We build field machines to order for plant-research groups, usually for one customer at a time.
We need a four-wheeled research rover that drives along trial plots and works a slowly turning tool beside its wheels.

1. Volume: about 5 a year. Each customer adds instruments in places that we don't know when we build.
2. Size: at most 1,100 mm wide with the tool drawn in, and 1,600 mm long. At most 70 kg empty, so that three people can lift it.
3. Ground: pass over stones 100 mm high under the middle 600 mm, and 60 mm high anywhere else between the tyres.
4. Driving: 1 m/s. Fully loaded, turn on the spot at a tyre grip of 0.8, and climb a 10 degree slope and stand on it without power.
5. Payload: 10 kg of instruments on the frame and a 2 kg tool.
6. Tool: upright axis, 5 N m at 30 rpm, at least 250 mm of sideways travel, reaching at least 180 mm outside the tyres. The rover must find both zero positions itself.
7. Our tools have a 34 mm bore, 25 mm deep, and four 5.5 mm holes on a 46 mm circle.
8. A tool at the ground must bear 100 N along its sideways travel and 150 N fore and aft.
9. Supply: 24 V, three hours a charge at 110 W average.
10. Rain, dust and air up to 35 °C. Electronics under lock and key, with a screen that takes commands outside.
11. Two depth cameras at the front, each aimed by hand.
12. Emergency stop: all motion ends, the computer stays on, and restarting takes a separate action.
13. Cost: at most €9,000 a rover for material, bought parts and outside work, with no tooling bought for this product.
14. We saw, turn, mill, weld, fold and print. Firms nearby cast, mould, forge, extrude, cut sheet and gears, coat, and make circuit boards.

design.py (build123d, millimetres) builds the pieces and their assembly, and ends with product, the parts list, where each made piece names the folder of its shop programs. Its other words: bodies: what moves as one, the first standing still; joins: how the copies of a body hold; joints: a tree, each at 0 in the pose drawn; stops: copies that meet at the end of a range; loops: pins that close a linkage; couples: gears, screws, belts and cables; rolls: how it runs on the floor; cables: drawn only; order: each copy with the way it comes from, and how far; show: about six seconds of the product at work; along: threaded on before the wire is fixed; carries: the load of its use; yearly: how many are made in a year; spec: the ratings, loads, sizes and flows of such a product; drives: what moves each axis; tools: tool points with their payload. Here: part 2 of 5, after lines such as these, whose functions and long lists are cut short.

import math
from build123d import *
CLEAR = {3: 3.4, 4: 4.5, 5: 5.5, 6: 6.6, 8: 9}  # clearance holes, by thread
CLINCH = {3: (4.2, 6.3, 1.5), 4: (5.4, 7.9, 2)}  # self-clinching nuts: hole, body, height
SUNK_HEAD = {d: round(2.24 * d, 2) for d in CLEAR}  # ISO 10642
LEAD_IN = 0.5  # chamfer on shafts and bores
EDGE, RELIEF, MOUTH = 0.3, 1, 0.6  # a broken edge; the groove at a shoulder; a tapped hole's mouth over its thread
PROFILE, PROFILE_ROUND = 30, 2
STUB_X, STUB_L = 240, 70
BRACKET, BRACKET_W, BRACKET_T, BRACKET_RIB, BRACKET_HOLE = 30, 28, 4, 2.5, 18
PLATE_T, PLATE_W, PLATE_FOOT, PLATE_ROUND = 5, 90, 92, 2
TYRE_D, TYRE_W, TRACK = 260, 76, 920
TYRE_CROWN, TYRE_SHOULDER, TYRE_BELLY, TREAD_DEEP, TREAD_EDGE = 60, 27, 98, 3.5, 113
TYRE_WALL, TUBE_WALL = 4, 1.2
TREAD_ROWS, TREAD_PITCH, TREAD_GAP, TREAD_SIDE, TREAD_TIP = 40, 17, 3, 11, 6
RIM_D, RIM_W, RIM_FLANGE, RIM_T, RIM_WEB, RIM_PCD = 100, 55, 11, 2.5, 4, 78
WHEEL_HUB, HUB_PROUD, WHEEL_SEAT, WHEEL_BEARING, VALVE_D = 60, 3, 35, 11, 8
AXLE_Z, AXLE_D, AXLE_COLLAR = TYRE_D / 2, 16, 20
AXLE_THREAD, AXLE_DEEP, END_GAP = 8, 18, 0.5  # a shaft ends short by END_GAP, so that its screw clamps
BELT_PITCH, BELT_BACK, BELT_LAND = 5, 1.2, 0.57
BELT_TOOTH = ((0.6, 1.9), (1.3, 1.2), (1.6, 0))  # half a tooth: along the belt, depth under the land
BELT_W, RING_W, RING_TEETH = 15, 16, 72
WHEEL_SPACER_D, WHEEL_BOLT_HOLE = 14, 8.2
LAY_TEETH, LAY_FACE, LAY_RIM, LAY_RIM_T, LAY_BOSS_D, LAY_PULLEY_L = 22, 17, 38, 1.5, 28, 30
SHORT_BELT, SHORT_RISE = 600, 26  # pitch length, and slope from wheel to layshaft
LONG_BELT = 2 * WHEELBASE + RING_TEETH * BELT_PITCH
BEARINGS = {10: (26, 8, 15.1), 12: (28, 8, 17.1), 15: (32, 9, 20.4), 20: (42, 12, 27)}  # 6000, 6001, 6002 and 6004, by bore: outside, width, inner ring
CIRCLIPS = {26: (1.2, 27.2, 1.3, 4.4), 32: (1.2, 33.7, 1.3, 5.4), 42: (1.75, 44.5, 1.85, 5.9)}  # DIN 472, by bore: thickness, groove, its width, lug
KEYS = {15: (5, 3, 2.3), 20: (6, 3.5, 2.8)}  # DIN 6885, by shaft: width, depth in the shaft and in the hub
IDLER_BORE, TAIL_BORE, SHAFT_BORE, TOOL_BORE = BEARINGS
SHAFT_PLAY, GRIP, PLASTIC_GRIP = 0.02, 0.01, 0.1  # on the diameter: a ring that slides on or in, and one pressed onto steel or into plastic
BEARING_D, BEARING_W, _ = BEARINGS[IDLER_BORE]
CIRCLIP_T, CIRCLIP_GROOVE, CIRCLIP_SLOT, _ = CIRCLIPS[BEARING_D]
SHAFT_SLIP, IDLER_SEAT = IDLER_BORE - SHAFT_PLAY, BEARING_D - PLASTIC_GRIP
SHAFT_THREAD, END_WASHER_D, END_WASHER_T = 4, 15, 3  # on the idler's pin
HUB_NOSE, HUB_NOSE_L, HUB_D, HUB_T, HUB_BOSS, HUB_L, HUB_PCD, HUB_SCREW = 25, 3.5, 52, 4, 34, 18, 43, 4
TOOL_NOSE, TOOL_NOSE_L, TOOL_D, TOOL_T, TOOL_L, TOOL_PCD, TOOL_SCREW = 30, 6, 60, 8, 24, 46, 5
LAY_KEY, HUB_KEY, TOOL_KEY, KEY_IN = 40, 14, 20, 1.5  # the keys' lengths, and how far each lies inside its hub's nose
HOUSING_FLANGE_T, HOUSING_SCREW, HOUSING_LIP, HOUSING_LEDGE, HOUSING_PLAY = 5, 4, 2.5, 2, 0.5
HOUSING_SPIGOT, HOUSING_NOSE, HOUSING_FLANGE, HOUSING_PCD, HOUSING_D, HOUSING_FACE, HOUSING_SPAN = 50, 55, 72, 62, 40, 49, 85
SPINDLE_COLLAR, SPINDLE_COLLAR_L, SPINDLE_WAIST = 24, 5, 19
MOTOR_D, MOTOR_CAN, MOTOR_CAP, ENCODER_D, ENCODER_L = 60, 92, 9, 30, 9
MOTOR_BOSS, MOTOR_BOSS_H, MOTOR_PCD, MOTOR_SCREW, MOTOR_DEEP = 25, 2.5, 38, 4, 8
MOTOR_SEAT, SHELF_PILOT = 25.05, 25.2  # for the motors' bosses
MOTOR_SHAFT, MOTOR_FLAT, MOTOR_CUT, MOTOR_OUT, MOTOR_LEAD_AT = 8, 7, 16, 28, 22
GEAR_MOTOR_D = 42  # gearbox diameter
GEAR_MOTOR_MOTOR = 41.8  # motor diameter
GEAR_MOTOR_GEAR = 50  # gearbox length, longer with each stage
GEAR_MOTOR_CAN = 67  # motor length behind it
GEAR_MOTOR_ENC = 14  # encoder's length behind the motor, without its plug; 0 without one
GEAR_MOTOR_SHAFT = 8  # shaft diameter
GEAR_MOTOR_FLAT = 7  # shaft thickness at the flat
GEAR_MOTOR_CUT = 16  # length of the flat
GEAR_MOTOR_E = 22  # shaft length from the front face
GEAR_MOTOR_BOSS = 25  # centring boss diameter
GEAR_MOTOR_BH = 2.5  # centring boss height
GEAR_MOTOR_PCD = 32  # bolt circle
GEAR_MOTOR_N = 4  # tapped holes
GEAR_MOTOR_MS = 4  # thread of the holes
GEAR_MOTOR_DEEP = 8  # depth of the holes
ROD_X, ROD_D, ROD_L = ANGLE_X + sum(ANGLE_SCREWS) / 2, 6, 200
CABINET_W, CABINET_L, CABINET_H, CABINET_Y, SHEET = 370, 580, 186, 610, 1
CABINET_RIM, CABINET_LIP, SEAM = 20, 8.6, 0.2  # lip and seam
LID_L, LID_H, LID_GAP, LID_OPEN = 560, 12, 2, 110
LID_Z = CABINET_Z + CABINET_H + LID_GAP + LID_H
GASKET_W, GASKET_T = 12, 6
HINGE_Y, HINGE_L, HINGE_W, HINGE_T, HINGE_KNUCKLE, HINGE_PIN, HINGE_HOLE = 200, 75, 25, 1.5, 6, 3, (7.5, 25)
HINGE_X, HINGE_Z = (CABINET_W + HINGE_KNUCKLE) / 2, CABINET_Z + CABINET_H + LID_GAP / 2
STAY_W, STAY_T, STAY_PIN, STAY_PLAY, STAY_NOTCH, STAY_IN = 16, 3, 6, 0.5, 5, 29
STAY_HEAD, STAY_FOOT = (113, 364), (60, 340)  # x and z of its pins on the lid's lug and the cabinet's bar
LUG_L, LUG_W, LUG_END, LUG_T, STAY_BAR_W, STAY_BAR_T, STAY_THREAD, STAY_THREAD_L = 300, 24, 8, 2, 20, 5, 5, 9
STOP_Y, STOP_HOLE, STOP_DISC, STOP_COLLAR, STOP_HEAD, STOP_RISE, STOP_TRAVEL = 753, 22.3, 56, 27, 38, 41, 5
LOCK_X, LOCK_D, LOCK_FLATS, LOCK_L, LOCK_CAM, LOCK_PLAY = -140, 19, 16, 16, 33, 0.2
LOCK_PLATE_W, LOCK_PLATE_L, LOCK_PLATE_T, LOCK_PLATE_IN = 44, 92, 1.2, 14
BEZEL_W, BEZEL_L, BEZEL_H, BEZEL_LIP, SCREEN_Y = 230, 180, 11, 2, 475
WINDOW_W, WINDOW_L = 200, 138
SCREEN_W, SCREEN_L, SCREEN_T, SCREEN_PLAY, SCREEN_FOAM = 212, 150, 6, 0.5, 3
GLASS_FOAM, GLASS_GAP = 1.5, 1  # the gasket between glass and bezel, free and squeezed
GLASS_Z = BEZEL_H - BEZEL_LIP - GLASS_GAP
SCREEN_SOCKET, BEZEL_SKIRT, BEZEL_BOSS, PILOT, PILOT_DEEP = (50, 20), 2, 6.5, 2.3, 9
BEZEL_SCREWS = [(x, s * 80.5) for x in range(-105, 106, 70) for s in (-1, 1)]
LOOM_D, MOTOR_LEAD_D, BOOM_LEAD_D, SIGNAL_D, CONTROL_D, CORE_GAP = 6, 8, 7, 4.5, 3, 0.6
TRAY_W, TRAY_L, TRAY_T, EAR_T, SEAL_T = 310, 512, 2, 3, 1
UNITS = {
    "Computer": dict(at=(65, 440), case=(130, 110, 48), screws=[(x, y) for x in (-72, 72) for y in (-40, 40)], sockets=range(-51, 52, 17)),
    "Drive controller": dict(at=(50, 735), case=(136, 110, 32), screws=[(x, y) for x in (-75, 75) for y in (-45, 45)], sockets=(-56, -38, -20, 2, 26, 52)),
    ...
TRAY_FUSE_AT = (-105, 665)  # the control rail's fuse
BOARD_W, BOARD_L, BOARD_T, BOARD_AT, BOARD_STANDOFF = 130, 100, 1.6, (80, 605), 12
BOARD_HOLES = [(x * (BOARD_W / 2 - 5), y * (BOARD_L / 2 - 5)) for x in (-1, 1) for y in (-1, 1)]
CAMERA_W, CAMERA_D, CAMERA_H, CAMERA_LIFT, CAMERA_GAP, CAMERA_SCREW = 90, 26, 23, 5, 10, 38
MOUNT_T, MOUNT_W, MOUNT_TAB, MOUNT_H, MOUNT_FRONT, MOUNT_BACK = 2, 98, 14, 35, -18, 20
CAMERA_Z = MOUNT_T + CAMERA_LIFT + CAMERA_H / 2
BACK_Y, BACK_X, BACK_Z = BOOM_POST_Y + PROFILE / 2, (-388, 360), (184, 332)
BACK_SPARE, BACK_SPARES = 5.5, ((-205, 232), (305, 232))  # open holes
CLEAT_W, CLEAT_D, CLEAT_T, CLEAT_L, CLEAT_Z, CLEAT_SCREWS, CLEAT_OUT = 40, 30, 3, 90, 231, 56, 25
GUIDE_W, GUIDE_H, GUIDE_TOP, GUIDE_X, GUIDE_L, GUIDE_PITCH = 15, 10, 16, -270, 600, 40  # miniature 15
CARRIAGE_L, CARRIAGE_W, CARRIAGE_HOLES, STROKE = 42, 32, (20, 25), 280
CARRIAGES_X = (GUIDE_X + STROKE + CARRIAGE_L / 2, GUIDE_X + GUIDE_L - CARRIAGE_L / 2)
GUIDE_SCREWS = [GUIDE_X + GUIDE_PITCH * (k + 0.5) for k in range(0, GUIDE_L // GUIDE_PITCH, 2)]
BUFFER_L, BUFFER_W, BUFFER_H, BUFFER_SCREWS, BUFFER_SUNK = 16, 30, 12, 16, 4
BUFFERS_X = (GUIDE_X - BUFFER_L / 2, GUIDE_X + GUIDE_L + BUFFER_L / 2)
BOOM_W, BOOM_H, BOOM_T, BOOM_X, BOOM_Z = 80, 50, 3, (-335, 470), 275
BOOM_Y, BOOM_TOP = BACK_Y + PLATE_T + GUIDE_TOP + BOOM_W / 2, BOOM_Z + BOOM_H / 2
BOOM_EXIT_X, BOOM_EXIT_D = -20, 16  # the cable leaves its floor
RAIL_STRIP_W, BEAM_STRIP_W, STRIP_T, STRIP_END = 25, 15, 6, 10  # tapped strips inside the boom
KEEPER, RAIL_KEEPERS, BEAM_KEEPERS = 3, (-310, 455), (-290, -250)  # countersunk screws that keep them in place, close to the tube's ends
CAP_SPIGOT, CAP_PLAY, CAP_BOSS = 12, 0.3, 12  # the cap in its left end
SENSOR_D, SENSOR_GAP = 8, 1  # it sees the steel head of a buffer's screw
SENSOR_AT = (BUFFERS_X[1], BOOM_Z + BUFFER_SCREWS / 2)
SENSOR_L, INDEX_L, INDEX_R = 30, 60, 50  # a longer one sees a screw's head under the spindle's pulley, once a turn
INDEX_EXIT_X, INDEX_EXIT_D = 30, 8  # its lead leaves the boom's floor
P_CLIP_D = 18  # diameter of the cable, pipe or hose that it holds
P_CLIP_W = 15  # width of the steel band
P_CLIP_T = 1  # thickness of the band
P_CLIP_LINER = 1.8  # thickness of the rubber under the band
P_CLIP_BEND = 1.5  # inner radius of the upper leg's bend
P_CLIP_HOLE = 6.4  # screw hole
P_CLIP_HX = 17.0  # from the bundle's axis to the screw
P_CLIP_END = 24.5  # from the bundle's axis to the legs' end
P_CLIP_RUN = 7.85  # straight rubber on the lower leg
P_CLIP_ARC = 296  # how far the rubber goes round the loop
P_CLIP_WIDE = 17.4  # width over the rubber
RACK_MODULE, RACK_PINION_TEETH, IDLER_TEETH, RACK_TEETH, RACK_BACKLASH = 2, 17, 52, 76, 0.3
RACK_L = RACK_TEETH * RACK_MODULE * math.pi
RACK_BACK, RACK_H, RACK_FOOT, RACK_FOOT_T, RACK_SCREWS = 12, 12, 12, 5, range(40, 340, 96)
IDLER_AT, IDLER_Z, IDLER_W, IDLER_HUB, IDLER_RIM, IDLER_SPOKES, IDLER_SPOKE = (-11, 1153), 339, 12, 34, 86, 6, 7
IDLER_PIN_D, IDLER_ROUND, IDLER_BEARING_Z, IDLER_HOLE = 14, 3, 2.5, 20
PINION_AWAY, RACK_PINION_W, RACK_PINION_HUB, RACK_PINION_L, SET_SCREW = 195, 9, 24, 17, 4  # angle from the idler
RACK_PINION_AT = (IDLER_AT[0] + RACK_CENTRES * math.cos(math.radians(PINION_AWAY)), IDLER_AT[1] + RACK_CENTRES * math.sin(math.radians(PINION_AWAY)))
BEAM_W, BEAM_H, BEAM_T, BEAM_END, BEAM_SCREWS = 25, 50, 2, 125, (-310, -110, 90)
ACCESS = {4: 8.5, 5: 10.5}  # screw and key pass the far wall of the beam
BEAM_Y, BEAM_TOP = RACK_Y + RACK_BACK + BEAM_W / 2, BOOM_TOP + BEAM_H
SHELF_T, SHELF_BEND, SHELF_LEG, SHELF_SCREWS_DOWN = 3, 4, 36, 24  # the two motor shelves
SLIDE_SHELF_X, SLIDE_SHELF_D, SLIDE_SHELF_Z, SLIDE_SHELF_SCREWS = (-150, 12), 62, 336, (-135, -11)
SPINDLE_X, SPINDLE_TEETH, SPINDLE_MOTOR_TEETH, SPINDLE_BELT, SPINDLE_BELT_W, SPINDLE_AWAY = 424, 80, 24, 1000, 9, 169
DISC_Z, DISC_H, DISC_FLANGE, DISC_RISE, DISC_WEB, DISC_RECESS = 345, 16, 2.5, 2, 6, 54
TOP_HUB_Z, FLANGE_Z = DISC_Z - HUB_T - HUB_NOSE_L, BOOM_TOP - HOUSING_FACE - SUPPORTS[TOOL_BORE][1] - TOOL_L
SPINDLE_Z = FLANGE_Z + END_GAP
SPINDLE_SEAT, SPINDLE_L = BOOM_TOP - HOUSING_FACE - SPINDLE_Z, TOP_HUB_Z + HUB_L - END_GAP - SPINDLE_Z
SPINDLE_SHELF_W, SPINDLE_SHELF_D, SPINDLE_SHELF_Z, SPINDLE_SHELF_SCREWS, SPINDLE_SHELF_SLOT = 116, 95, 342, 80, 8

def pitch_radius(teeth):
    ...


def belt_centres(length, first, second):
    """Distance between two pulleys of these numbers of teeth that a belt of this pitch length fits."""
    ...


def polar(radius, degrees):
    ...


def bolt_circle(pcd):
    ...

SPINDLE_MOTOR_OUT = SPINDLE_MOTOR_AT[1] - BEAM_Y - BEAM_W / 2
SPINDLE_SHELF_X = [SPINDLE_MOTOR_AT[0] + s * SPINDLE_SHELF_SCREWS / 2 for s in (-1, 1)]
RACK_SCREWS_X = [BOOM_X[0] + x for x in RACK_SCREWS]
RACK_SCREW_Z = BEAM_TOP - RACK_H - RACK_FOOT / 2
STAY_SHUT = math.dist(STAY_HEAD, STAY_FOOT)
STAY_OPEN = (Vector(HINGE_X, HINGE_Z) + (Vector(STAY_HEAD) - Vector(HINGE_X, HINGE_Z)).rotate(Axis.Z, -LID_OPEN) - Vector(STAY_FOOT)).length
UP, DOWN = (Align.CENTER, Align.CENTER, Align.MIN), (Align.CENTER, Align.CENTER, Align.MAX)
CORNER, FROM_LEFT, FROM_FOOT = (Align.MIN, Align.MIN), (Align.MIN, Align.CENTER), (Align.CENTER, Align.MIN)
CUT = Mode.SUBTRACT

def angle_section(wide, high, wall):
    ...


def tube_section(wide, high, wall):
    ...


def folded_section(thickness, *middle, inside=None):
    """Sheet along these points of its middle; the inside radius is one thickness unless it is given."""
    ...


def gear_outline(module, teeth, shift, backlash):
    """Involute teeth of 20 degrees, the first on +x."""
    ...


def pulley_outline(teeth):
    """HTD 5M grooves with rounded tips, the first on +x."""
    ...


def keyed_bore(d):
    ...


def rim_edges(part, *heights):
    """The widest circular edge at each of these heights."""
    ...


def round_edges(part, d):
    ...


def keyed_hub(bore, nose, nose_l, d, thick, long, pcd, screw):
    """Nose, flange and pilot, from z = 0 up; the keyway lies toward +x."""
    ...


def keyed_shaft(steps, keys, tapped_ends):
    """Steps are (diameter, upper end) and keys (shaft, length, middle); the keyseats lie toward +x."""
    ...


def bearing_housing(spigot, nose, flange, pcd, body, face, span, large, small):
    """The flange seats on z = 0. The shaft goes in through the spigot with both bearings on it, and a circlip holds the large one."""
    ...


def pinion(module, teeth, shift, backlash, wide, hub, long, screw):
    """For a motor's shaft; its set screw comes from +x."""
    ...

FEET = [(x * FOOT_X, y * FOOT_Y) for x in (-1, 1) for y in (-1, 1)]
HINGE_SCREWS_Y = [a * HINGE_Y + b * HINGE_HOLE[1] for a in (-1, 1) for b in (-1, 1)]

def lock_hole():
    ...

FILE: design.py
def lid_openings():
    with BuildSketch() as openings:
        with Locations((0, STOP_Y - CABINET_Y)):
            Circle(STOP_HOLE / 2)
        with Locations((LOCK_X, 0)):
            add(lock_hole())
        with Locations((0, SCREEN_Y - CABINET_Y)):
            RectangleRounded(SCREEN_SOCKET[0] + 4, SCREEN_SOCKET[1] + 4, 3)
            with Locations(*BEZEL_SCREWS):
                Circle(CLEAR[3] / 2)
    return openings.sketch


def make_lid():
    """Its top lies on z = 0."""
    skirt = lambda wide: folded_section(SHEET, *[(s * (wide - SHEET) / 2, z) for s, z in ((-1, -LID_H), (-1, -SHEET / 2), (1, -SHEET / 2), (1, -LID_H))])
    with BuildPart() as lid:
        extrude(Plane.XZ * skirt(CABINET_W), amount=LID_L / 2 - 2 * SHEET, both=True)
        extrude(Plane.YZ * skirt(LID_L), amount=CABINET_W / 2 - 2 * SHEET, both=True)  # the corners stay open
        extrude(lid_openings(), amount=-SHEET, mode=CUT)
        with Locations(*[Plane.YZ.offset(CABINET_W / 2) * Pos(y, HINGE_Z + HINGE_HOLE[0] - LID_Z) for y in HINGE_SCREWS_Y]):
            Cylinder(CLINCH[3][0] / 2, 4 * SHEET, mode=CUT)
    return lid.part


def make_lid_gasket():
    wide, long = (size - 2 * CABINET_RIM + SHEET for size in (CABINET_W, CABINET_L))
    with BuildPart() as gasket:
        with BuildSketch():
            RectangleRounded(wide + GASKET_W, long + GASKET_W, 6)
            RectangleRounded(wide - GASKET_W, long - GASKET_W, 2, mode=CUT)
        extrude(amount=GASKET_T)
    return gasket.part


def make_stay_lug():
    """A rib across the lid; the pin lies at the origin."""
    top, ends = LID_Z - SHEET - STAY_HEAD[1], [s * LUG_L / 2 - STAY_HEAD[0] for s in (-1, 1)]
    with BuildPart() as lug:
        with BuildSketch() as outline:
            Polygon((ends[0], top), (ends[0], top - LUG_END), (-LUG_W / 2, -LUG_W / 2), (LUG_W / 2, -LUG_W / 2), (ends[1], top - LUG_END), (ends[1], top), align=None)
            fillet(outline.vertices().filter_by_position(Axis.Y, -LUG_W, top - 1), LUG_END / 2)
            Circle((STAY_THREAD + 0.2) / 2, mode=CUT)
        extrude(amount=LUG_T)
    return lug.part


def make_stay_bar():
    """From side wall to side wall; x as on the rover."""
    with BuildPart() as bar:
        Box(CABINET_W - 2 * SHEET, STAY_BAR_W, STAY_BAR_T, align=UP)
        with Locations((STAY_FOOT[0], 0)):
            Hole(STAY_THREAD / 2)
    return bar.part


def make_stay():
    """Its eye lies at the origin. The slot's far end stops the open lid, and the notch there drops over the pin and keeps it open."""
    near, far, slot = STAY_SHUT - STAY_PIN, STAY_OPEN - STAY_PLAY / 2, STAY_PIN + STAY_PLAY
    with BuildPart() as stay:
        with BuildSketch():
            SlotCenterPoint((far / 2, 0), (far, 0), STAY_W)
            SlotCenterPoint((far, STAY_NOTCH / 2), (far, 0), STAY_W)
            Circle(slot / 2, mode=CUT)
            SlotCenterPoint(((near + far) / 2, 0), (far, 0), slot, mode=CUT)
            SlotCenterPoint((far, STAY_NOTCH / 2), (far, 0), slot, mode=CUT)
        extrude(amount=STAY_T)
    return stay.part


def make_lock_plate():
    with BuildPart() as plate:
        with BuildSketch():
            with Locations((0, -LOCK_PLATE_IN)):
                RectangleRounded(LOCK_PLATE_W, LOCK_PLATE_L, 2, align=FROM_FOOT)
            add(lock_hole(), mode=CUT)
        extrude(amount=LOCK_PLATE_T)
    return plate.part


def gasket_bed(play):
    """Under screen and bezel, and round each of the bezel's bosses, so that their screws lie inside the seal."""
    with BuildSketch() as bed:
        RectangleRounded(BEZEL_W - 2 * BEZEL_SKIRT - play, BEZEL_L - 2 * BEZEL_SKIRT - play, 2)
        with Locations(*BEZEL_SCREWS):
            Circle((BEZEL_BOSS + play) / 2, mode=CUT)
    return bed.sketch


def make_bezel():
    with BuildPart() as bezel:
        with BuildSketch():
            RectangleRounded(BEZEL_W, BEZEL_L, 3)
            Rectangle(WINDOW_W, WINDOW_L, mode=CUT)
        extrude(amount=BEZEL_H)
        chamfer(bezel.edges().group_by(Axis.Z)[-1], 1)
        Box(SCREEN_W + SCREEN_PLAY, SCREEN_L + SCREEN_PLAY, BEZEL_H - BEZEL_LIP, align=UP, mode=CUT)
        extrude(gasket_bed(0), amount=GLASS_Z - SCREEN_T, mode=CUT)
        with Locations(*BEZEL_SCREWS):
            Cylinder(PILOT / 2, PILOT_DEEP, align=UP, mode=CUT)
    return bezel.part


def make_screen_gasket():
    with BuildPart() as gasket:
        with BuildSketch():
            add(gasket_bed(SCREEN_PLAY))
            RectangleRounded(SCREEN_W - GASKET_W, SCREEN_L - GASKET_W, 2, mode=CUT)
        extrude(amount=SCREEN_FOAM)
    return gasket.part


def make_glass_gasket():
    """Between the bezel's lip and the glass, so that rain stays on the screen's face."""
    with BuildPart() as gasket:
        with BuildSketch():
            Rectangle(SCREEN_W, SCREEN_L)
            Rectangle(WINDOW_W, WINDOW_L, mode=CUT)
        extrude(amount=GLASS_FOAM)
    return gasket.part


UNIT_SCREWS = [(unit["at"][0] + u, unit["at"][1] + v - CABINET_Y) for unit in UNITS.values() for u, v in unit["screws"]]
TRAY_M4 = UNIT_SCREWS + [(TRAY_FUSE_AT[0], TRAY_FUSE_AT[1] - CABINET_Y)]
TRAY_M3 = [(BOARD_AT[0] + u, BOARD_AT[1] + v - CABINET_Y) for u, v in BOARD_HOLES]


def make_mounting_plate():
    with BuildPart() as plate:
        with BuildSketch():
            RectangleRounded(TRAY_W, TRAY_L, 5)
            for d, spots in ((CLEAR[6], FEET), (CLINCH[4][0], TRAY_M4), (CLEAR[3], TRAY_M3)):
                with Locations(*spots):
                    Circle(d / 2, mode=CUT)
        extrude(amount=TRAY_T)
    return plate.part


def make_controller_board():
    with BuildPart() as board:
        with BuildSketch():
            Rectangle(BOARD_W, BOARD_L)
            with Locations(*BOARD_HOLES):
                Circle(3.2 / 2, mode=CUT)
        extrude(amount=BOARD_T)
    return board.part


def mount_tab():
    """To aim it by."""
    with BuildSketch() as tab:
        with Locations((-MOUNT_W / 2, MOUNT_FRONT)):
            Rectangle(MOUNT_TAB, MOUNT_BACK - MOUNT_FRONT - 4 * MOUNT_T, align=(Align.MAX, Align.MIN))
    return tab.sketch


def make_camera_mount():
    """It turns about its one screw, at the origin."""
    back = MOUNT_BACK - MOUNT_T / 2
    with BuildPart() as mount:
        extrude(Plane.YZ * folded_section(MOUNT_T, (MOUNT_FRONT, MOUNT_T / 2), (back, MOUNT_T / 2), (back, MOUNT_H)), amount=MOUNT_W / 2, both=True)
        extrude(mount_tab(), amount=MOUNT_T)
        Cylinder(CLEAR[6] / 2, 2 * MOUNT_T, mode=CUT)
        with Locations(*[Plane.XZ.offset(-back) * Pos(s * CAMERA_SCREW, CAMERA_Z + CAMERA_H / 4) for s in (-1, 1)]):
            Cylinder(CLEAR[3] / 2, 2 * MOUNT_T, mode=CUT)
    return mount.part


# ---------------------------------------------------------------- boom
CLEAT_HOLES = [(s * (STUB_X + PROFILE / 2 + CLEAT_OUT), CLEAT_Z + k * CLEAT_SCREWS / 2) for s in (-1, 1) for k in (-1, 1)]
CARRIAGE_SCREWS = [(x + a * CARRIAGE_HOLES[0] / 2, BOOM_Z + b * CARRIAGE_HOLES[1] / 2) for x in CARRIAGES_X for a in (-1, 1) for b in (-1, 1)]
SLIDE_SHELF_HOLES = [(x, SLIDE_SHELF_Z - SHELF_SCREWS_DOWN) for x in SLIDE_SHELF_SCREWS]
BUFFER_HOLES = [(x, k * BUFFER_SCREWS / 2) for x in BUFFERS_X for k in (-1, 1)]
BOOM_FLOOR_HOLES = [(BOOM_EXIT_X, BOOM_EXIT_D), (INDEX_EXIT_X, INDEX_EXIT_D), (BOOM_X[0] + CAP_SPIGOT / 2, CLEAR[3])]
RAIL_STRIP_HOLES, BEAM_STRIP_HOLES = {3: [(x, 0) for x in GUIDE_SCREWS], 4: BUFFER_HOLES}, {5: [(x, 0) for x in BEAM_SCREWS]}
INDEX_X = SPINDLE_X - INDEX_R


def make_rear_plate():
    """x as on the rover, y is the height above the floor."""
    with BuildPart() as plate:
        with BuildSketch():
            with Locations((BACK_X[0], BACK_Z[0])):
                RectangleRounded(BACK_X[1] - BACK_X[0], BACK_Z[1] - BACK_Z[0], PLATE_ROUND, align=CORNER)
            for d, spots in ((5, CLEAT_HOLES + SLIDE_SHELF_HOLES), (CLEAR[3], CARRIAGE_SCREWS), (SENSOR_D, [SENSOR_AT]), (BACK_SPARE, BACK_SPARES)):
                with Locations(*spots):
                    Circle(d / 2, mode=CUT)
        extrude(amount=PLATE_T)
    return plate.part


def make_cleat():
    with BuildPart() as cleat:
        extrude(angle_section(CLEAT_W, CLEAT_D, CLEAT_T), amount=CLEAT_L / 2, both=True)
        for z in (-CLEAT_SCREWS / 2, CLEAT_SCREWS / 2):
            for d, where in ((5, Plane.XZ * Pos(CLEAT_OUT, z)), (6, Plane.YZ * Pos(PROFILE / 2, z))):
                with Locations(where):
                    Cylinder(CLEAR[d] / 2, 2 * CLEAT_T, mode=CUT)
    return cleat.part


def make_boom():
    """x as on the rover; the origin lies on the tube's axis."""
    with BuildPart() as boom:
        extrude(Plane.YZ.offset(BOOM_X[0]) * tube_section(BOOM_W, BOOM_H, BOOM_T), amount=BOOM_X[1] - BOOM_X[0])
        with Locations((SPINDLE_X, 0)):
            Hole(HOUSING_SPIGOT / 2)  # roof and floor both carry the spindle's housing
        with BuildSketch(Plane.XY.offset(BOOM_H / 2)):
            with Locations((SPINDLE_X, 0)), Locations(*bolt_circle(HOUSING_PCD)):
                Circle(CLINCH[HOUSING_SCREW][0] / 2)
            with Locations((INDEX_X, 0)):
                Circle(SENSOR_D / 2)
            with Locations(*[(x, BEAM_Y - BOOM_Y) for x in BEAM_SCREWS]):
                Circle(CLEAR[5] / 2)
        extrude(amount=-BOOM_T, mode=CUT)
        with BuildSketch(Plane.XY.offset(-BOOM_H / 2)):
            for x, d in BOOM_FLOOR_HOLES:
                with Locations((x, 0)):
                    Circle(d / 2)
        extrude(amount=BOOM_T, mode=CUT)
        with BuildSketch(Plane.XZ.offset(BOOM_W / 2)):
            for d, spots in RAIL_STRIP_HOLES.items():
                with Locations(*spots):
                    Circle(CLEAR[d] / 2)
        extrude(amount=-BOOM_T, mode=CUT)
        with Locations(*[Plane.XZ.offset(BOOM_W / 2) * Pos(x, 0) for x in RAIL_KEEPERS], *[Pos(x, BEAM_Y - BOOM_Y, BOOM_H / 2) for x in BEAM_KEEPERS]):
            CounterSinkHole(CLEAR[KEEPER] / 2, SUNK_HEAD[KEEPER] / 2, BOOM_T + 1, 90)
    return boom.part


def make_boom_cap():
    """It takes the grommet of the boom's cable. The spigot points up, and the boom's floor lies toward -y."""
    floor = BOOM_T - BOOM_H / 2
    with BuildPart() as cap:
        Box(BOOM_W, BOOM_H, BOOM_T, align=DOWN)
        fillet(cap.edges().filter_by(Axis.Z), 1)
        extrude(tube_section(BOOM_W - 2 * (BOOM_T + CAP_PLAY), BOOM_H - 2 * (BOOM_T + CAP_PLAY), BOOM_T), amount=CAP_SPIGOT)
        with Locations((0, floor)):
            Box(CAP_BOSS, PILOT_DEEP + 1, CAP_SPIGOT, align=(Align.CENTER, Align.MIN, Align.MIN))
        with Locations(Plane.XZ.offset(-floor) * Pos(0, CAP_SPIGOT / 2)):
            Hole(PILOT / 2, PILOT_DEEP)
        Hole(BOOM_EXIT_D / 2)
    return cap.part


def strip_holes(holes, keepers):
    """Thread and place of each."""
    return [(d, spot) for d, spots in holes.items() for spot in spots] + [(KEEPER, (x, 0)) for x in keepers]


def tapped_strip(wide, holes):
    """It lies inside the boom and takes the screws that its thin wall can't; x as on the rover."""
    along = [x for _, (x, _) in holes]
    with BuildPart() as strip:
        with Locations((min(along) - STRIP_END, 0)):
            Box(max(along) - min(along) + 2 * STRIP_END, wide, STRIP_T, align=(Align.MIN, Align.CENTER, Align.MAX))
        for d, spot in holes:
            with Locations(spot):
                Hole(d / 2)
    return strip.part


def make_rail_strip():
    return tapped_strip(RAIL_STRIP_W, strip_holes(RAIL_STRIP_HOLES, RAIL_KEEPERS))


def make_beam_strip():
    return tapped_strip(BEAM_STRIP_W, strip_holes(BEAM_STRIP_HOLES, BEAM_KEEPERS))


def make_buffer():
    with BuildPart() as buffer:
        Box(BUFFER_L, BUFFER_W, BUFFER_H, align=UP)
        fillet(buffer.edges().filter_by(Axis.Z), 1)
        with Locations((0, 0, BUFFER_H)), GridLocations(0, BUFFER_SCREWS, 1, 2):
            CounterBoreHole(CLEAR[4] / 2, 4, BUFFER_SUNK)
    return buffer.part


BEAM_MID = BOOM_TOP + BEAM_H / 2
BEAM_HOLES = [  # thread, place on the face that is clamped, and the way to the far wall
    *[(5, (x, 0, -BEAM_H / 2), (0, 0, BEAM_H)) for x in BEAM_SCREWS],
    *[(4, (x, -BEAM_W / 2, RACK_SCREW_Z - BEAM_MID), (0, BEAM_W, 0)) for x in RACK_SCREWS_X],
    *[(5, (x, BEAM_W / 2, SPINDLE_SHELF_Z - SHELF_SCREWS_DOWN - BEAM_MID), (0, -BEAM_W, 0)) for x in SPINDLE_SHELF_X],
]


def make_rack_beam():
    """x as on the rover; the origin lies on the tube's axis."""
    with BuildPart() as beam:
        extrude(Plane.YZ.offset(BOOM_X[0]) * tube_section(BEAM_W, BEAM_H, BEAM_T), amount=BEAM_END - BOOM_X[0])
        for d, spot, across in BEAM_HOLES:
            with Locations(Plane(Vector(spot) + across, z_dir=across)):
                CounterBoreHole(CLEAR[d] / 2, ACCESS[d] / 2, BEAM_T + 1)
    return beam.part


def make_rack():
    """The pitch line is the x axis, the teeth point to -y, the top lies on z = 0; it begins in the middle of a gap."""
    pitch, lean = RACK_MODULE * math.pi, math.tan(math.radians(20))
    half, tip, root = (pitch / 2 - RACK_BACKLASH) / 2, RACK_MODULE, 1.25 * RACK_MODULE
    with BuildPart() as rack:
        with BuildSketch():
            with Locations((0, root)):
                Rectangle(RACK_L, RACK_BACK - root, align=CORNER)
            with Locations((RACK_L / 2, 0)), GridLocations(pitch, 0, RACK_TEETH, 1):
                Polygon((-half - root * lean, root), (tip * lean - half, -tip), (half - tip * lean, -tip), (half + root * lean, root), align=None)
        extrude(amount=-RACK_H, dir=(0, 0, 1))
        with Locations((0, RACK_BACK, -RACK_H)):
            Box(RACK_L, RACK_FOOT_T, RACK_FOOT, align=(Align.MIN, Align.MAX, Align.MAX))
        with Locations(*[Plane.XZ * Pos(x, RACK_SCREW_Z - BEAM_TOP) for x in RACK_SCREWS]):
            Hole(CLEAR[4] / 2)
    return rack.part


def idler_windows(inset=0):
    """Between hub, spokes and rim; or the line that keeps this far from them."""
    with BuildSketch() as windows:
        Circle(IDLER_RIM / 2 - inset)
        Circle(IDLER_HUB / 2 + inset, mode=CUT)
        with PolarLocations(0, IDLER_SPOKES):
            Rectangle(IDLER_RIM, IDLER_SPOKE + 2 * inset, align=FROM_LEFT, mode=CUT)
        if inset < IDLER_ROUND:
            fillet(windows.vertices(), IDLER_ROUND - inset)
    return windows.sketch


def make_idler_gear():
    with BuildPart() as gear:
        extrude(gear_outline(RACK_MODULE, IDLER_TEETH, 0, RACK_BACKLASH), amount=IDLER_W)
        extrude(idler_windows(), amount=IDLER_W, mode=CUT)
        Cylinder(IDLER_SEAT / 2, IDLER_BEARING_Z + BEARING_W, align=UP, mode=CUT)
        chamfer(round_edges(gear, IDLER_SEAT).sort_by(Axis.Z)[0], EDGE)
        with Locations((0, 0, IDLER_BEARING_Z)):
            Cylinder(CIRCLIP_GROOVE / 2, CIRCLIP_SLOT, align=DOWN, mode=CUT)
        Hole(IDLER_HOLE / 2)
    return gear.part


IDLER_PIN_FOOT = IDLER_Z + IDLER_BEARING_Z - SLIDE_SHELF_Z
IDLER_PIN_L = IDLER_PIN_FOOT + BEARING_W - END_GAP


def make_idler_pin():
    with BuildPart() as pin:
        Cylinder(IDLER_PIN_D / 2, IDLER_PIN_FOOT, align=UP)
        Cylinder(SHAFT_SLIP / 2, IDLER_PIN_L, align=UP)
        chamfer(rim_edges(pin, IDLER_PIN_L), LEAD_IN)
        Hole(CLEAR[SHAFT_THREAD] / 2)
    return pin.part


RACK_PINION = dict(module=RACK_MODULE, teeth=RACK_PINION_TEETH, shift=0, backlash=RACK_BACKLASH, wide=RACK_PINION_W, hub=RACK_PINION_HUB, long=RACK_PINION_L, screw=SET_SCREW)


def make_rack_pinion():
    return pinion(**RACK_PINION)


def motor_shelf(left, right, deep, motor, screws, slot, more=()):
    """The top lies on z = 0 and reaches to +y; the leg hangs with its outer face on y = 0."""
    with BuildPart() as shelf:
        extrude(Plane.YZ.offset(left) * folded_section(SHELF_T, (SHELF_T / 2, -SHELF_LEG), (SHELF_T / 2, -SHELF_T / 2), (deep, -SHELF_T / 2), inside=SHELF_BEND), amount=right - left, dir=(1, 0, 0))
        fillet(shelf.edges().filter_by(Axis.Z).group_by(Axis.Y)[-1], PLATE_ROUND)
        with BuildSketch():
            with Locations(motor):
                Circle(SHELF_PILOT / 2)
                with Locations(*bolt_circle(GEAR_MOTOR_PCD)):
                    Circle(CLEAR[MOTOR_SCREW] / 2)
            for spot in more:
                with Locations(spot):
                    Circle(CLEAR[SHAFT_THREAD] / 2)
        extrude(amount=-SHELF_T, mode=CUT)
        with BuildSketch(Plane.XZ):
            with Locations(*[(x, -SHELF_SCREWS_DOWN) for x in screws]):
                SlotCenterToCenter(slot, CLEAR[5])
        extrude(amount=-SHELF_T, mode=CUT)
    return shelf.part


# The slide's shelf is mounted turned round, so its x runs against the rover's.
SLIDE_SHELF = dict(left=-SLIDE_SHELF_X[1], right=-SLIDE_SHELF_X[0], deep=SLIDE_SHELF_D, motor=(-RACK_PINION_AT[0], BACK_Y - RACK_PINION_AT[1]), screws=[-x for x in SLIDE_SHELF_SCREWS], slot=2, more=[(-IDLER_AT[0], BACK_Y - IDLER_AT[1])])
SPINDLE_SHELF = dict(left=-SPINDLE_SHELF_W / 2, right=SPINDLE_SHELF_W / 2, deep=SPINDLE_SHELF_D, motor=(0, SPINDLE_MOTOR_OUT), screws=[s * SPINDLE_SHELF_SCREWS / 2 for s in (-1, 1)], slot=SPINDLE_SHELF_SLOT, more=[])


def make_slide_shelf():
    return motor_shelf(**SLIDE_SHELF)


def make_spindle_shelf():
    return motor_shelf(**SPINDLE_SHELF)


SPINDLE_HOUSING = dict(spigot=HOUSING_SPIGOT, nose=HOUSING_NOSE, flange=HOUSING_FLANGE, pcd=HOUSING_PCD, body=HOUSING_D, face=HOUSING_FACE, span=HOUSING_SPAN, large=TOOL_BORE, small=SHAFT_BORE)
SPINDLE_SHOULDER, SPINDLE_NECK = SPINDLE_SEAT + BEARINGS[TOOL_BORE][1], SPINDLE_SEAT + HOUSING_SPAN - BEARINGS[SHAFT_BORE][1]
SPINDLE_STEPS = [(TOOL_BORE - SHAFT_PLAY, SPINDLE_SEAT), (TOOL_BORE + GRIP, SPINDLE_SHOULDER), (SPINDLE_COLLAR, SPINDLE_SHOULDER + SPINDLE_COLLAR_L), (SPINDLE_WAIST, SPINDLE_NECK), (SHAFT_BORE + GRIP, SPINDLE_SEAT + HOUSING_SPAN), (SHAFT_BORE - SHAFT_PLAY, SPINDLE_L)]
SPINDLE_KEYS = {"Tool key": (TOOL_BORE, TOOL_KEY, FLANGE_Z + TOOL_L - KEY_IN - TOOL_KEY / 2 - SPINDLE_Z), "Key": (SHAFT_BORE, HUB_KEY, TOP_HUB_Z + KEY_IN + HUB_KEY / 2 - SPINDLE_Z)}
TOOL_FLANGE = dict(bore=TOOL_BORE, nose=TOOL_NOSE, nose_l=TOOL_NOSE_L, d=TOOL_D, thick=TOOL_T, long=TOOL_L, pcd=TOOL_PCD, screw=TOOL_SCREW)


def make_bearing_housing():
    """The spindle's: its spigot reaches down through the whole boom."""
    return bearing_housing(**SPINDLE_HOUSING)


def make_spindle():
    return keyed_shaft(SPINDLE_STEPS, SPINDLE_KEYS.values(), [0, SPINDLE_L])


def make_tool_flange():
    return keyed_hub(**TOOL_FLANGE)


def flanged_pulley(teeth):
    with BuildPart() as pulley:
        extrude(pulley_outline(teeth), amount=DISC_H)
        with Locations((0, 0, 0), (0, 0, DISC_H - DISC_FLANGE)):
            Cylinder(round(pitch_radius(teeth) + DISC_RISE), DISC_FLANGE, align=UP)
    return pulley.part

def make_spindle_pulley():
    with BuildPart() as pulley:
        add(flanged_pulley(SPINDLE_TEETH))
        with Locations((0, 0, DISC_H)):
            CounterBoreHole(HUB_BOSS / 2 + 0.1, DISC_RECESS / 2, DISC_H - DISC_WEB)
        with Locations(*bolt_circle(HUB_PCD)):
            Hole(CLEAR[HUB_SCREW] / 2)
        with Locations(polar(INDEX_R, 180 - SPINDLE_AWAY)):
            Cylinder(PILOT / 2, PILOT_DEEP + 2, align=UP, mode=CUT)  # for the screw that the index sensor sees
    return pulley.part


# ---------------------------------------------------------------- bought: fasteners
BUTTON = {3: (5.7, 1.65, 2), 4: (7.6, 2.2, 2.5), 5: (9.5, 2.75, 3), 6: (10.5, 3.3, 4), 8: (14, 4.4, 5)}  # ISO 7380: head, height, key
CAP = {3: (5.5, 2.5), 4: (7, 3), 5: (8.5, 4), 6: (10, 5), 8: (13, 6)}  # ISO 4762: head, key
HEXAGON = {3: (5.5, 2.4), 4: (7, 3.2), 5: (8, 4.7), 6: (10, 5.2), 8: (13, 6.8)}  # ISO 4032: across flats, height
LOCK_NUT = {4: 5, 5: 6.2, 6: 7}  # ISO 10511: height over the nylon ring
AXLE_WASHER = (8.4, 23, 4)  # DIN 6340: bore, outside, thickness
FLANGE_NUT = (8, 17.9, 1.2, 8)  # DIN 6923: thread, flange, its edge, height
TAPPING_HEAD = 2.4
NUT_L, NUT_W, NUT_T, NUT_BEVEL, NUT_NECK = 16, 7.8, 4.2, 1.8, 1.6  # hammer nut, slot 8


def hexagon(flats, high):
    with BuildPart() as prism:
        with BuildSketch():
            RegularPolygon(flats / 2, 6, major_radius=False)
        extrude(amount=high)
    return prism.part


def make_button_screw(d, length):
    head, high, key = BUTTON[d]
    with BuildPart() as screw:
        with BuildSketch(Plane.XZ):
            with BuildLine():
                Polyline((0.62 * key, high), (0, high), (0, -length), (d / 2, -length), (d / 2, 0), (head / 2, 0), (head / 2, 0.15 * high))
                RadiusArc((head / 2, 0.15 * high), (0.62 * key, high), -0.6 * head)
            make_face()
        revolve(axis=Axis.Z)
        with Locations((0, 0, 0.4 * high)):
            add(hexagon(key, high), mode=CUT)
    return screw.part


def make_cap_screw(d, length):
    head, key = CAP[d]
    with BuildPart() as screw:
        Cylinder(head / 2, d, align=UP)
        Cylinder(d / 2, length, align=DOWN)
        with Locations((0, 0, 0.45 * d)):
            add(hexagon(key, d), mode=CUT)
    return screw.part


def make_sunk_screw(d, length):
    with BuildPart() as screw:
        Cone(d / 2, SUNK_HEAD[d] / 2, (SUNK_HEAD[d] - d) / 2, align=DOWN)
        Cylinder(d / 2, length, align=DOWN)
        with Locations((0, 0, -0.37 * d)):
            add(hexagon(BUTTON[d][2], d), mode=CUT)
    return screw.part


def make_hex_bolt(d, length):
    with BuildPart() as bolt:
        add(hexagon(HEXAGON[d][0], 0.66 * d))
        Cylinder(d / 2, length, align=DOWN)
    return bolt.part


def make_set_screw(d, length):
    with BuildPart() as screw:
        Cylinder(d / 2, length, align=DOWN)
        chamfer(screw.edges().sort_by(Axis.Z)[0], 0.12 * d)
        with Locations((0, 0, -d / 2)):
            add(hexagon(d / 2, d), mode=CUT)
    return screw.part


def make_tapping_screw():
    with BuildPart() as screw:
        Cylinder(2.75, TAPPING_HEAD, align=UP)
        fillet(screw.edges().sort_by(Axis.Z)[-1], 1)
        Cylinder(1.45, 7.2, align=DOWN)
        with Locations((0, 0, -7.2)):
            Cone(0.3, 1.45, 2.3, align=DOWN)
    return screw.part


def make_shoulder_screw():
    with BuildPart() as screw:
        Cylinder(5, 3, align=UP)
        Cylinder(STAY_PIN / 2, STAY_T + STAY_PLAY, align=DOWN)
        Cylinder(STAY_THREAD / 2, STAY_T + STAY_PLAY + STAY_THREAD_L, align=DOWN)
        with Locations((0, 0, 1)):
            add(hexagon(3, 3), mode=CUT)
    return screw.part


def make_threaded_rod():
    with BuildPart() as rod:
        Cylinder(ROD_D / 2, ROD_L, align=DOWN)
    return rod.part


def make_nut(d):
    return make_standoff(d, HEXAGON[d][1])


def make_flange_nut():
    d, flange, edge, high = FLANGE_NUT
    flats = HEXAGON[d][0]
    with BuildPart() as nut:
        add(hexagon(flats, high))
        Cylinder(flange / 2, edge, align=UP)
        with Locations((0, 0, edge)):
            Cone(flange / 2, flats / 2 - 0.5, edge, align=UP)
        Hole(d / 2)
    return nut.part


def make_standoff(d, length):
    with BuildPart() as standoff:
        add(hexagon(HEXAGON[d][0], length))
        Hole(d / 2)
    return standoff.part


def make_nylon_nut(d):
    flats, high = HEXAGON[d]
    with BuildPart() as nut:
        add(hexagon(flats, high))
        Cylinder(0.46 * flats, LOCK_NUT[d], align=UP)
        Hole(d / 2)
    return nut.part


def make_clinch_nut(d):
    hole, body, high = CLINCH[d]
    with BuildPart() as nut:
        Cylinder(body / 2, high, align=UP)
        Cylinder(hole / 2, 0.9, align=DOWN)
        Hole(d / 2)
    return nut.part


def make_washer(bore, outside, thickness):
    with BuildPart() as washer:
        Cylinder(outside / 2, thickness, align=UP)
        Hole(bore / 2)
    return washer.part


def make_seal_lip():
    """Drawn free: it stands proud of its steel ring on both sides."""
    with BuildPart() as lip:
        with Locations((0, 0, SEAL_T / 2)):
            Cylinder(8.25 / 2, 1.3 * SEAL_T)
        Hole(6.7 / 2)
    return lip.part


def make_p_clip_band():
    r, b = P_CLIP_D / 2 + P_CLIP_LINER + P_CLIP_T / 2, P_CLIP_BEND + P_CLIP_T / 2  # to the middle of the band: the loop, the upper leg's bend
    zl, zu = r + P_CLIP_T / 2, 1.5 * P_CLIP_T + 0.2
    fall = math.asin((zl - zu - b) / (r + b))
    xb = (r + b) * math.cos(fall)
    deg = math.degrees(fall)
    with BuildPart() as band:
        with BuildLine(Plane.XZ) as path:
            Line((P_CLIP_END, P_CLIP_T / 2), (0, P_CLIP_T / 2))
            CenterArc((0, zl), r, -90, -270 - deg)
            CenterArc((xb, zu + b), b, 180 - deg, 90 + deg)
            Line((xb, zu), (P_CLIP_END, zu))
        with BuildSketch(Plane(origin=(P_CLIP_END, 0, P_CLIP_T / 2), x_dir=(0, 1, 0), z_dir=(-1, 0, 0))):
            Rectangle(P_CLIP_W, P_CLIP_T)
        sweep(path=path.line)
        with Locations((P_CLIP_HX, 0)):
            Cylinder(P_CLIP_HOLE / 2, 10, mode=Mode.SUBTRACT)
        fillet(band.edges().filter_by(Axis.Z).group_by(Axis.X)[-1], 0.4 * P_CLIP_W)  # the legs' rounded ends
    return band.part


def make_p_clip_liner():
    r = P_CLIP_D / 2 + P_CLIP_LINER  # the band's inside
    zl = r + P_CLIP_T
    with BuildPart() as liner:
        with BuildSketch(Plane.YZ) as channel:  # a channel that grips the band's edges
            with Locations((0, (P_CLIP_T + P_CLIP_LINER - 0.8) / 2)):
                Rectangle(P_CLIP_WIDE, P_CLIP_T + P_CLIP_LINER + 0.8)
            with Locations((0, P_CLIP_T / 2)):
                Rectangle(P_CLIP_W + 0.1, P_CLIP_T + 0.1, mode=Mode.SUBTRACT)
            with Locations((0, -0.5)):
                Rectangle(P_CLIP_W - 4, 1.2, mode=Mode.SUBTRACT)
        extrude(amount=P_CLIP_RUN)
        revolve(channel.sketch, axis=Axis((0, 0, zl), (0, 1, 0)), revolution_arc=P_CLIP_ARC)
        split(bisect_by=Plane.XY)  # the screw presses the lips flat on the face below
    return liner.part


def make_wing_nut():
    with BuildPart() as nut:
        for side in (-1, 1):
            with BuildSketch(Plane.XZ):
                with Locations((side * 11.4, 11.9)):
                    Circle(5.1)
                Polygon(*[(side * x, z) for x, z in ((3, 1), (6, 1), (15, 8.3), (7, 14), (3, 7))][::side], align=None)
            extrude(amount=1.15, both=True)
        Cone(6.5, 5, 8, align=UP)
        Cylinder(4.5, 10, align=UP)  # collar over the nylon ring
        Hole(ROD_D / 2)
    return nut.part


def make_slot_nut():
    """Its shoulders bear on z = 0; the slot runs along x."""
    with BuildPart() as nut:
        Box(NUT_W, NUT_L, NUT_T, align=DOWN)
        chamfer(nut.edges().filter_by(Axis.X).group_by(Axis.Z)[0], NUT_BEVEL)
        Box(NUT_W, NUT_W, NUT_NECK, align=UP)
        Hole(6 / 2)
    return nut.part


def make_corner_bracket():
    """The corner lies on the z axis, the legs run along +x and +y."""
    with BuildPart() as bracket:
        with BuildSketch():
            Polygon((0, 0), (BRACKET, 0), (BRACKET, BRACKET_T), (BRACKET_T, BRACKET), (0, BRACKET), align=None)
        extrude(amount=BRACKET_W / 2, both=True)
        with Locations((BRACKET_T, BRACKET_T)):
            Box(BRACKET, BRACKET, BRACKET_W - 2 * BRACKET_RIB, align=(Align.MIN, Align.MIN, Align.CENTER), mode=CUT)
        with Locations(Plane.XZ * Pos(BRACKET_HOLE, 0), Plane.YZ * Pos(BRACKET_HOLE, 0)):
            Cylinder(CLEAR[6] / 2, 2 * BRACKET_T, mode=CUT)
    return bracket.part


def make_key(d, length):
    """It lies in a keyseat of a shaft along z, toward +x."""
    wide, sunk, _ = KEYS[d]
    with BuildPart() as key:
        with BuildSketch(Plane.YZ.offset(d / 2 - sunk)):
            SlotOverall(length, wide, 90)
        extrude(amount=wide)
    return key.part


def make_circlip(bearing):
    thick, groove, _, lug = CIRCLIPS[BEARINGS[bearing][0]]
    reach = (groove - lug) / 2 - 0.2
    with BuildPart() as clip:
        with BuildSketch():
            Circle(groove / 2)
            with Locations((0, -0.5)):
                Circle(groove / 2 - 0.55 * lug, mode=CUT)
            with Locations(*[polar(reach, s * math.degrees(math.asin(1.05 * lug / reach)) - 90) for s in (-1, 1)]):
                Circle(lug / 2)
                Circle(1, mode=CUT)  # for the pliers
            Rectangle(1.2 * lug, groove, align=(Align.CENTER, Align.MAX), mode=CUT)
        extrude(amount=thick)
    return clip.part


def make_cable_tie():
    """Drawn closed round a profile along z, its head toward +y."""
    with BuildPart() as tie:
        with BuildSketch():
            RectangleRounded(PROFILE + 2.4, PROFILE + 2.4, PROFILE_ROUND + 1.2)
            with Locations((PROFILE / 3, PROFILE / 2)):
                Rectangle(6, 4.6, align=FROM_FOOT)
            RectangleRounded(PROFILE, PROFILE, PROFILE_ROUND, mode=CUT)
        extrude(amount=1.8, both=True)
    return tie.part


# ---------------------------------------------------------------- bought: wheels and drive parts
def tyre_section(under_crown, under_side):
    """The air chamber and all round it, so far inside the tread and the side walls."""
    top, wide, bead = TYRE_D / 2 - under_crown, TYRE_W / 2 - under_side, RIM_W / 2 - under_side
    drop, tread = polar(TYRE_CROWN - under_crown, TYRE_SHOULDER)
    shoulder, lip = TYRE_D / 2 - TYRE_CROWN + drop, RIM_D / 2 + RIM_FLANGE
    with BuildSketch(Plane.XZ) as section:
        with BuildLine():
            ThreePointArc((shoulder, -tread), (top, 0), (shoulder, tread))
            for s in (-1, 1):
                TangentArc((TYRE_BELLY, s * wide), (shoulder, s * tread), tangent=(1, 0))
                TangentArc((TYRE_BELLY, s * wide), (lip, s * bead), tangent=(-1, 0))
            Polyline((lip, bead), (RIM_D / 2, bead), (RIM_D / 2, -bead), (lip, -bead))
        make_face()
    return section.sketch


def make_tyre():
    half, long, period = (TREAD_PITCH - TREAD_GAP) / 2, TREAD_SIDE / 2, 720 / TREAD_ROWS
    with BuildPart() as tread:
        revolve(tyre_section(0, 0), Axis.Z)
        Hole(TREAD_EDGE)
        revolve(tyre_section(TREAD_DEEP + 2, TREAD_DEEP + 2), Axis.Z, mode=CUT)
    with BuildPart() as blocks:  # two rows of hexagonal blocks, one set off against the other
        for row in (0, 1):
            with BuildSketch(Plane.YZ.rotated((0, 0, row * period / 2))):
                with GridLocations(0, TREAD_PITCH, 1, 5 - row):
                    Polygon((long + TREAD_TIP, 0), (long, half), (-long, half), (-long - TREAD_TIP, 0), (-long, -half), (long, -half), align=None)
            extrude(amount=TYRE_D)
        add(tread.part, mode=Mode.INTERSECT)
    with BuildPart() as sector:
        revolve(tyre_section(TREAD_DEEP, 0), Axis.Z, period)
        revolve(tyre_section(TREAD_DEEP + TYRE_WALL, TYRE_WALL), Axis.Z, mode=CUT)
        with Locations(*[Rot(0, 0, k * period) for k in (-1, 0, 1)]):
            add(blocks.part)
        Cylinder(TYRE_D, 2 * TYRE_W, period, align=(Align.NONE, Align.NONE, Align.CENTER), mode=Mode.INTERSECT)
    skin = sector.faces() - sector.faces().filter_by(GeomType.PLANE).sort_by(SortBy.AREA).filter_by(lambda face: abs(face.normal_at().Z) < 0.001)[-2:]
    with BuildPart() as tyre:
        add(Solid(Shell([face.rotate(Axis.Z, k * period) for k in range(TREAD_ROWS // 2) for face in skin])), clean=False)
    return tyre.part


def make_inner_tube():
    bend = RIM_D / 2 - 10
    with BuildPart() as air:
        revolve(tyre_section(TREAD_DEEP + TYRE_WALL + TUBE_WALL, TYRE_WALL + TUBE_WALL), Axis.Z)
        Hole(RIM_D / 2 + TUBE_WALL)
    with BuildPart() as tube:
        revolve(tyre_section(TREAD_DEEP + TYRE_WALL, TYRE_WALL), Axis.Z)
        add(air.part, mode=CUT)
        with Locations(Plane.YZ.offset(bend) * Pos(0, 9)):
            Cylinder(VALVE_D / 2, RIM_D / 2 - bend + TUBE_WALL / 2, align=UP)
        with Locations((bend, 0, 4)):
            Cylinder(VALVE_D / 2 + 0.5, 28, align=UP)  # bent out to the side, with its cap
    return tube.part


def make_rim():
    with BuildPart() as rim:
        Cylinder(RIM_D / 2, RIM_W)
        with Locations(*[(0, 0, s * (RIM_W + RIM_T) / 2) for s in (-1, 1)]):
            Cylinder(RIM_D / 2 + RIM_FLANGE, RIM_T)
        Hole(RIM_D / 2 - RIM_T)
        Cylinder(RIM_D / 2 - 1, RIM_WEB)  # the two halves are welded here
        Cylinder(WHEEL_SEAT / 2 + RIM_T, WHEEL_HUB - 2 * HUB_PROUD)
        Hole(WHEEL_SEAT / 2 - 2)
        with Locations(*[(0, 0, s * (WHEEL_HUB - 2 * HUB_PROUD - WHEEL_BEARING) / 2) for s in (-1, 1)]):
            Cylinder(WHEEL_SEAT / 2, WHEEL_BEARING, mode=CUT)
        with Locations(*bolt_circle(RIM_PCD)):
            Hole(WHEEL_BOLT_HOLE / 2)
        with Locations(Plane.YZ.offset(RIM_D / 2) * Pos(0, 9)):
            Cylinder(VALVE_D / 2 + 0.5, 12, mode=CUT)
    return rim.part


def make_wheel_bearings():
    with BuildPart() as bearings:
        Cylinder(AXLE_D / 2 + 2.5, WHEEL_HUB)  # inner rings and the tube between them
        with Locations(*[(0, 0, s * (WHEEL_HUB - 2 * HUB_PROUD - WHEEL_BEARING) / 2) for s in (-1, 1)]):
            Cylinder(WHEEL_SEAT / 2, WHEEL_BEARING)
        Hole(AXLE_D / 2)
        chamfer(round_edges(bearings, AXLE_D), LEAD_IN)
    return bearings.part


def timing_belt(length, first, second, wide):
    """The first pulley turns about the origin, the second lies toward +x; a tooth lies on -x."""
    centres, r1, r2 = belt_centres(length, first, second), pitch_radius(first), pitch_radius(second)
    lean = math.asin((r1 - r2) / centres)
    wrap, run = r1 * (math.pi / 2 + lean), centres * math.cos(lean)

    def point(s, out):
        s = (s + length / 2) % length - length / 2
        side, s = math.copysign(1, s), abs(s)
        if s < wrap:
            x, y = -(r1 + out) * math.cos(s / r1), (r1 + out) * math.sin(s / r1)
        elif s < wrap + run:
            x, y = (r1 + out) * math.sin(lean) + (s - wrap) * math.cos(lean), (r1 + out) * math.cos(lean) - (s - wrap) * math.sin(lean)
        else:
            x, y = centres + (r2 + out) * math.cos((length / 2 - s) / r2), (r2 + out) * math.sin((length / 2 - s) / r2)
        return x, side * y

    tooth = [(-u, h) for u, h in reversed(BELT_TOOTH)] + list(BELT_TOOTH)
    with BuildLine() as back:
        ThreePointArc(*[point(s, BELT_BACK) for s in (-wrap, 0, wrap)])
        ThreePointArc(*[point(s, BELT_BACK) for s in (wrap + run, length / 2, -wrap - run)])
        for side in (-1, 1):
            Line(point(side * wrap, BELT_BACK), point(side * (wrap + run), BELT_BACK))
    teeth = Wire.make_polygon([point(u + k * BELT_PITCH, -BELT_LAND - h) for k in range(round(length / BELT_PITCH)) for u, h in tooth])
    with BuildPart() as belt:
        extrude(Pos(0, 0, -wide / 2) * Face(back.wire(), [teeth]), amount=wide, dir=(0, 0, 1), clean=False)
    return belt.part


def make_long_belt():
    return timing_belt(LONG_BELT, RING_TEETH, RING_TEETH, BELT_W)


def make_short_belt():
    return timing_belt(SHORT_BELT, RING_TEETH, LAY_TEETH, BELT_W)


def make_spindle_belt():
    return timing_belt(SPINDLE_BELT, SPINDLE_TEETH, SPINDLE_MOTOR_TEETH, SPINDLE_BELT_W)


def make_spindle_motor_pulley():
    with BuildPart() as pulley:
        add(flanged_pulley(SPINDLE_MOTOR_TEETH))
        Hole(MOTOR_SHAFT / 2)
        with Locations(Plane.YZ * Pos(0, DISC_H / 2)):
            Cylinder(SET_SCREW / 2, pitch_radius(SPINDLE_MOTOR_TEETH), align=UP, mode=CUT)
    return pulley.part


def make_layshaft_pulley():
    """Flanged, with its boss on top and its keyway toward +x."""
    with BuildPart() as pulley:
        extrude(pulley_outline(LAY_TEETH), amount=LAY_FACE + 2 * LAY_RIM_T)
        with Locations((0, 0, 0), (0, 0, LAY_RIM_T + LAY_FACE)):
            Cylinder(LAY_RIM / 2, LAY_RIM_T, align=UP)
        Cylinder(LAY_BOSS_D / 2, LAY_PULLEY_L, align=UP)
        chamfer(rim_edges(pulley, LAY_PULLEY_L), LEAD_IN)
        Hole(SHAFT_BORE / 2)
        chamfer(round_edges(pulley, SHAFT_BORE), EDGE)
        extrude(keyed_bore(SHAFT_BORE), amount=LAY_PULLEY_L, mode=CUT)
    return pulley.part


def make_bearing_inner(bore):
    _, wide, between = BEARINGS[bore]
    with BuildPart() as ring:
        add(make_washer(bore, between, wide))
        chamfer(round_edges(ring, bore), EDGE)
    return ring.part


def make_bearing_outer(bore):
    outside, wide, between = BEARINGS[bore]
    with BuildPart() as ring:
        add(make_washer(between + 0.1, outside, wide))
        chamfer(rim_edges(ring, 0, wide), EDGE)
        with Locations((0, 0, 0), (0, 0, wide)):
            Cylinder(outside / 2 - 2.4, 0.6, mode=CUT)  # the seals lie back
    return ring.part


def make_drive_motor():
    """The mounting face lies on z = 0, the shaft points up; the brake lies in the far end of its can."""
    with BuildPart() as motor:
        Cylinder(MOTOR_D / 2, MOTOR_CAN, align=DOWN)
        chamfer(motor.edges().filter_by(GeomType.CIRCLE), LEAD_IN)
        Cylinder(MOTOR_BOSS / 2, MOTOR_BOSS_H, align=UP)
        with Locations(*bolt_circle(MOTOR_PCD)):
            Cylinder(MOTOR_SCREW / 2, 2 * MOTOR_DEEP, mode=CUT)
        Cylinder(MOTOR_SHAFT / 2 + 0.05, 2 * MOTOR_DEEP, mode=CUT)
        with Locations(Plane.YZ * Pos(0, -MOTOR_LEAD_AT)):
            Cylinder(MOTOR_LEAD_D / 2 + 2.5, MOTOR_D / 2 + 5, align=UP)  # grommet of its lead
        with Locations(Plane.YZ.offset(MOTOR_D / 2) * Pos(0, -MOTOR_LEAD_AT)):
            Cylinder(MOTOR_LEAD_D / 2 + 0.1, 5, align=UP, mode=CUT)
    return motor.part


def make_drive_motor_cap():
    with BuildPart() as cap:
        with Locations((0, 0, -MOTOR_CAN)):
            Cylinder(MOTOR_D / 2 + 0.5, MOTOR_CAP, align=DOWN)
            Cylinder(ENCODER_D / 2, MOTOR_CAP + ENCODER_L, align=DOWN)
        chamfer(rim_edges(cap, -MOTOR_CAN - MOTOR_CAP, -MOTOR_CAN - MOTOR_CAP - ENCODER_L), 1)
        with Locations(*[(x, y, -MOTOR_CAN - MOTOR_CAP) for x, y in bolt_circle(MOTOR_D - 12)]):
            Cylinder(2.75, 2, align=DOWN)  # heads of its tie screws
    return cap.part


def make_drive_motor_shaft():
    with BuildPart() as shaft:
        with Locations((0, 0, MOTOR_OUT)):
            Cylinder(MOTOR_SHAFT / 2, MOTOR_OUT + MOTOR_DEEP, align=DOWN)
        chamfer(shaft.edges().sort_by(Axis.Z)[-1], 0.4)
        with Locations((MOTOR_FLAT, 0, MOTOR_OUT)):
            Box(MOTOR_SHAFT, MOTOR_SHAFT, MOTOR_CUT, align=DOWN, mode=CUT)
    return shaft.part


def make_gear_motor_gearbox():
    with BuildPart() as box:
        with Locations((0, 0, -GEAR_MOTOR_GEAR / 2)):
            Cylinder(GEAR_MOTOR_D / 2, GEAR_MOTOR_GEAR)
        chamfer(box.edges(), 0.4)
        with BuildSketch(Plane.XY.offset(-GEAR_MOTOR_DEEP - 1), Plane.XY.offset(2 - GEAR_MOTOR_GEAR)):
            Circle(GEAR_MOTOR_D / 2)
            Circle(GEAR_MOTOR_D / 2 - 0.4, mode=Mode.SUBTRACT)
        extrude(amount=0.5, mode=Mode.SUBTRACT)  # joints of front cover, ring gear and motor flange
        with Locations((0, 0, GEAR_MOTOR_BH / 2)):
            Cylinder(GEAR_MOTOR_BOSS / 2, GEAR_MOTOR_BH)
        with PolarLocations(GEAR_MOTOR_PCD / 2, GEAR_MOTOR_N, 45):
            Cylinder(GEAR_MOTOR_MS / 2, 2 * GEAR_MOTOR_DEEP, mode=Mode.SUBTRACT)
        Cylinder(GEAR_MOTOR_SHAFT / 2 + 0.1, 2 * GEAR_MOTOR_DEEP, mode=Mode.SUBTRACT)
    return box.part


def make_gear_motor_motor(can=GEAR_MOTOR_CAN):
    """A longer can has a brake in its far end."""
    end = -GEAR_MOTOR_GEAR - can
    with BuildPart() as motor:
        with Locations((0, 0, end + can / 2)):
            Cylinder(GEAR_MOTOR_MOTOR / 2, can)
        fillet(motor.edges().group_by(Axis.Z)[0], GEAR_MOTOR_MOTOR * 0.03)
        with Locations((0, 0, end + can * 0.45)):
            Cylinder(GEAR_MOTOR_MOTOR / 2 + 0.08, can * 0.6)  # flux ring rolled round the can
        if GEAR_MOTOR_ENC:
            with Locations((0, 0, end - GEAR_MOTOR_ENC / 2)):
                Cylinder(GEAR_MOTOR_MOTOR * 0.45, GEAR_MOTOR_ENC)  # encoder under its cap
            with Locations((0, -GEAR_MOTOR_MOTOR * 0.2, end - GEAR_MOTOR_ENC - 2)):
                Box(15, 5, 5)  # six-way plug
            with Locations((0, -GEAR_MOTOR_MOTOR * 0.2, end - GEAR_MOTOR_ENC - 3)):
                Box(13, 3.6, 4, mode=Mode.SUBTRACT)
        else:
            with Locations((0, 0, end - 1)):
                Cylinder(GEAR_MOTOR_MOTOR * 0.16, 2)  # rear bearing
            with Locations((GEAR_MOTOR_MOTOR * 0.33, 0, end - 2.5), (-GEAR_MOTOR_MOTOR * 0.33, 0, end - 2.5)):
                Box(0.5, GEAR_MOTOR_MOTOR * 0.09, 7)  # terminals
    return motor.part


def make_gear_motor_shaft():
    with BuildPart() as shaft:
        with Locations((0, 0, (GEAR_MOTOR_E - GEAR_MOTOR_DEEP) / 2)):
            Cylinder(GEAR_MOTOR_SHAFT / 2, GEAR_MOTOR_E + GEAR_MOTOR_DEEP)
        chamfer(shaft.edges().group_by(Axis.Z)[-1], 0.4)
        with Locations((GEAR_MOTOR_FLAT, 0, GEAR_MOTOR_E - GEAR_MOTOR_CUT / 2)):
            Box(GEAR_MOTOR_SHAFT, GEAR_MOTOR_SHAFT, GEAR_MOTOR_CUT, mode=Mode.SUBTRACT)  # the flat
    return shaft.part


def guide_section(play):
    with BuildSketch(Plane.YZ) as section:
        Rectangle(GUIDE_W + 2 * play, GUIDE_H + play, align=FROM_FOOT)
        with Locations(*[(s * (GUIDE_W / 2 + play), 0.63 * GUIDE_H) for s in (-1, 1)]):
            Circle(1.3, mode=CUT)  # ball tracks
    return section.sketch
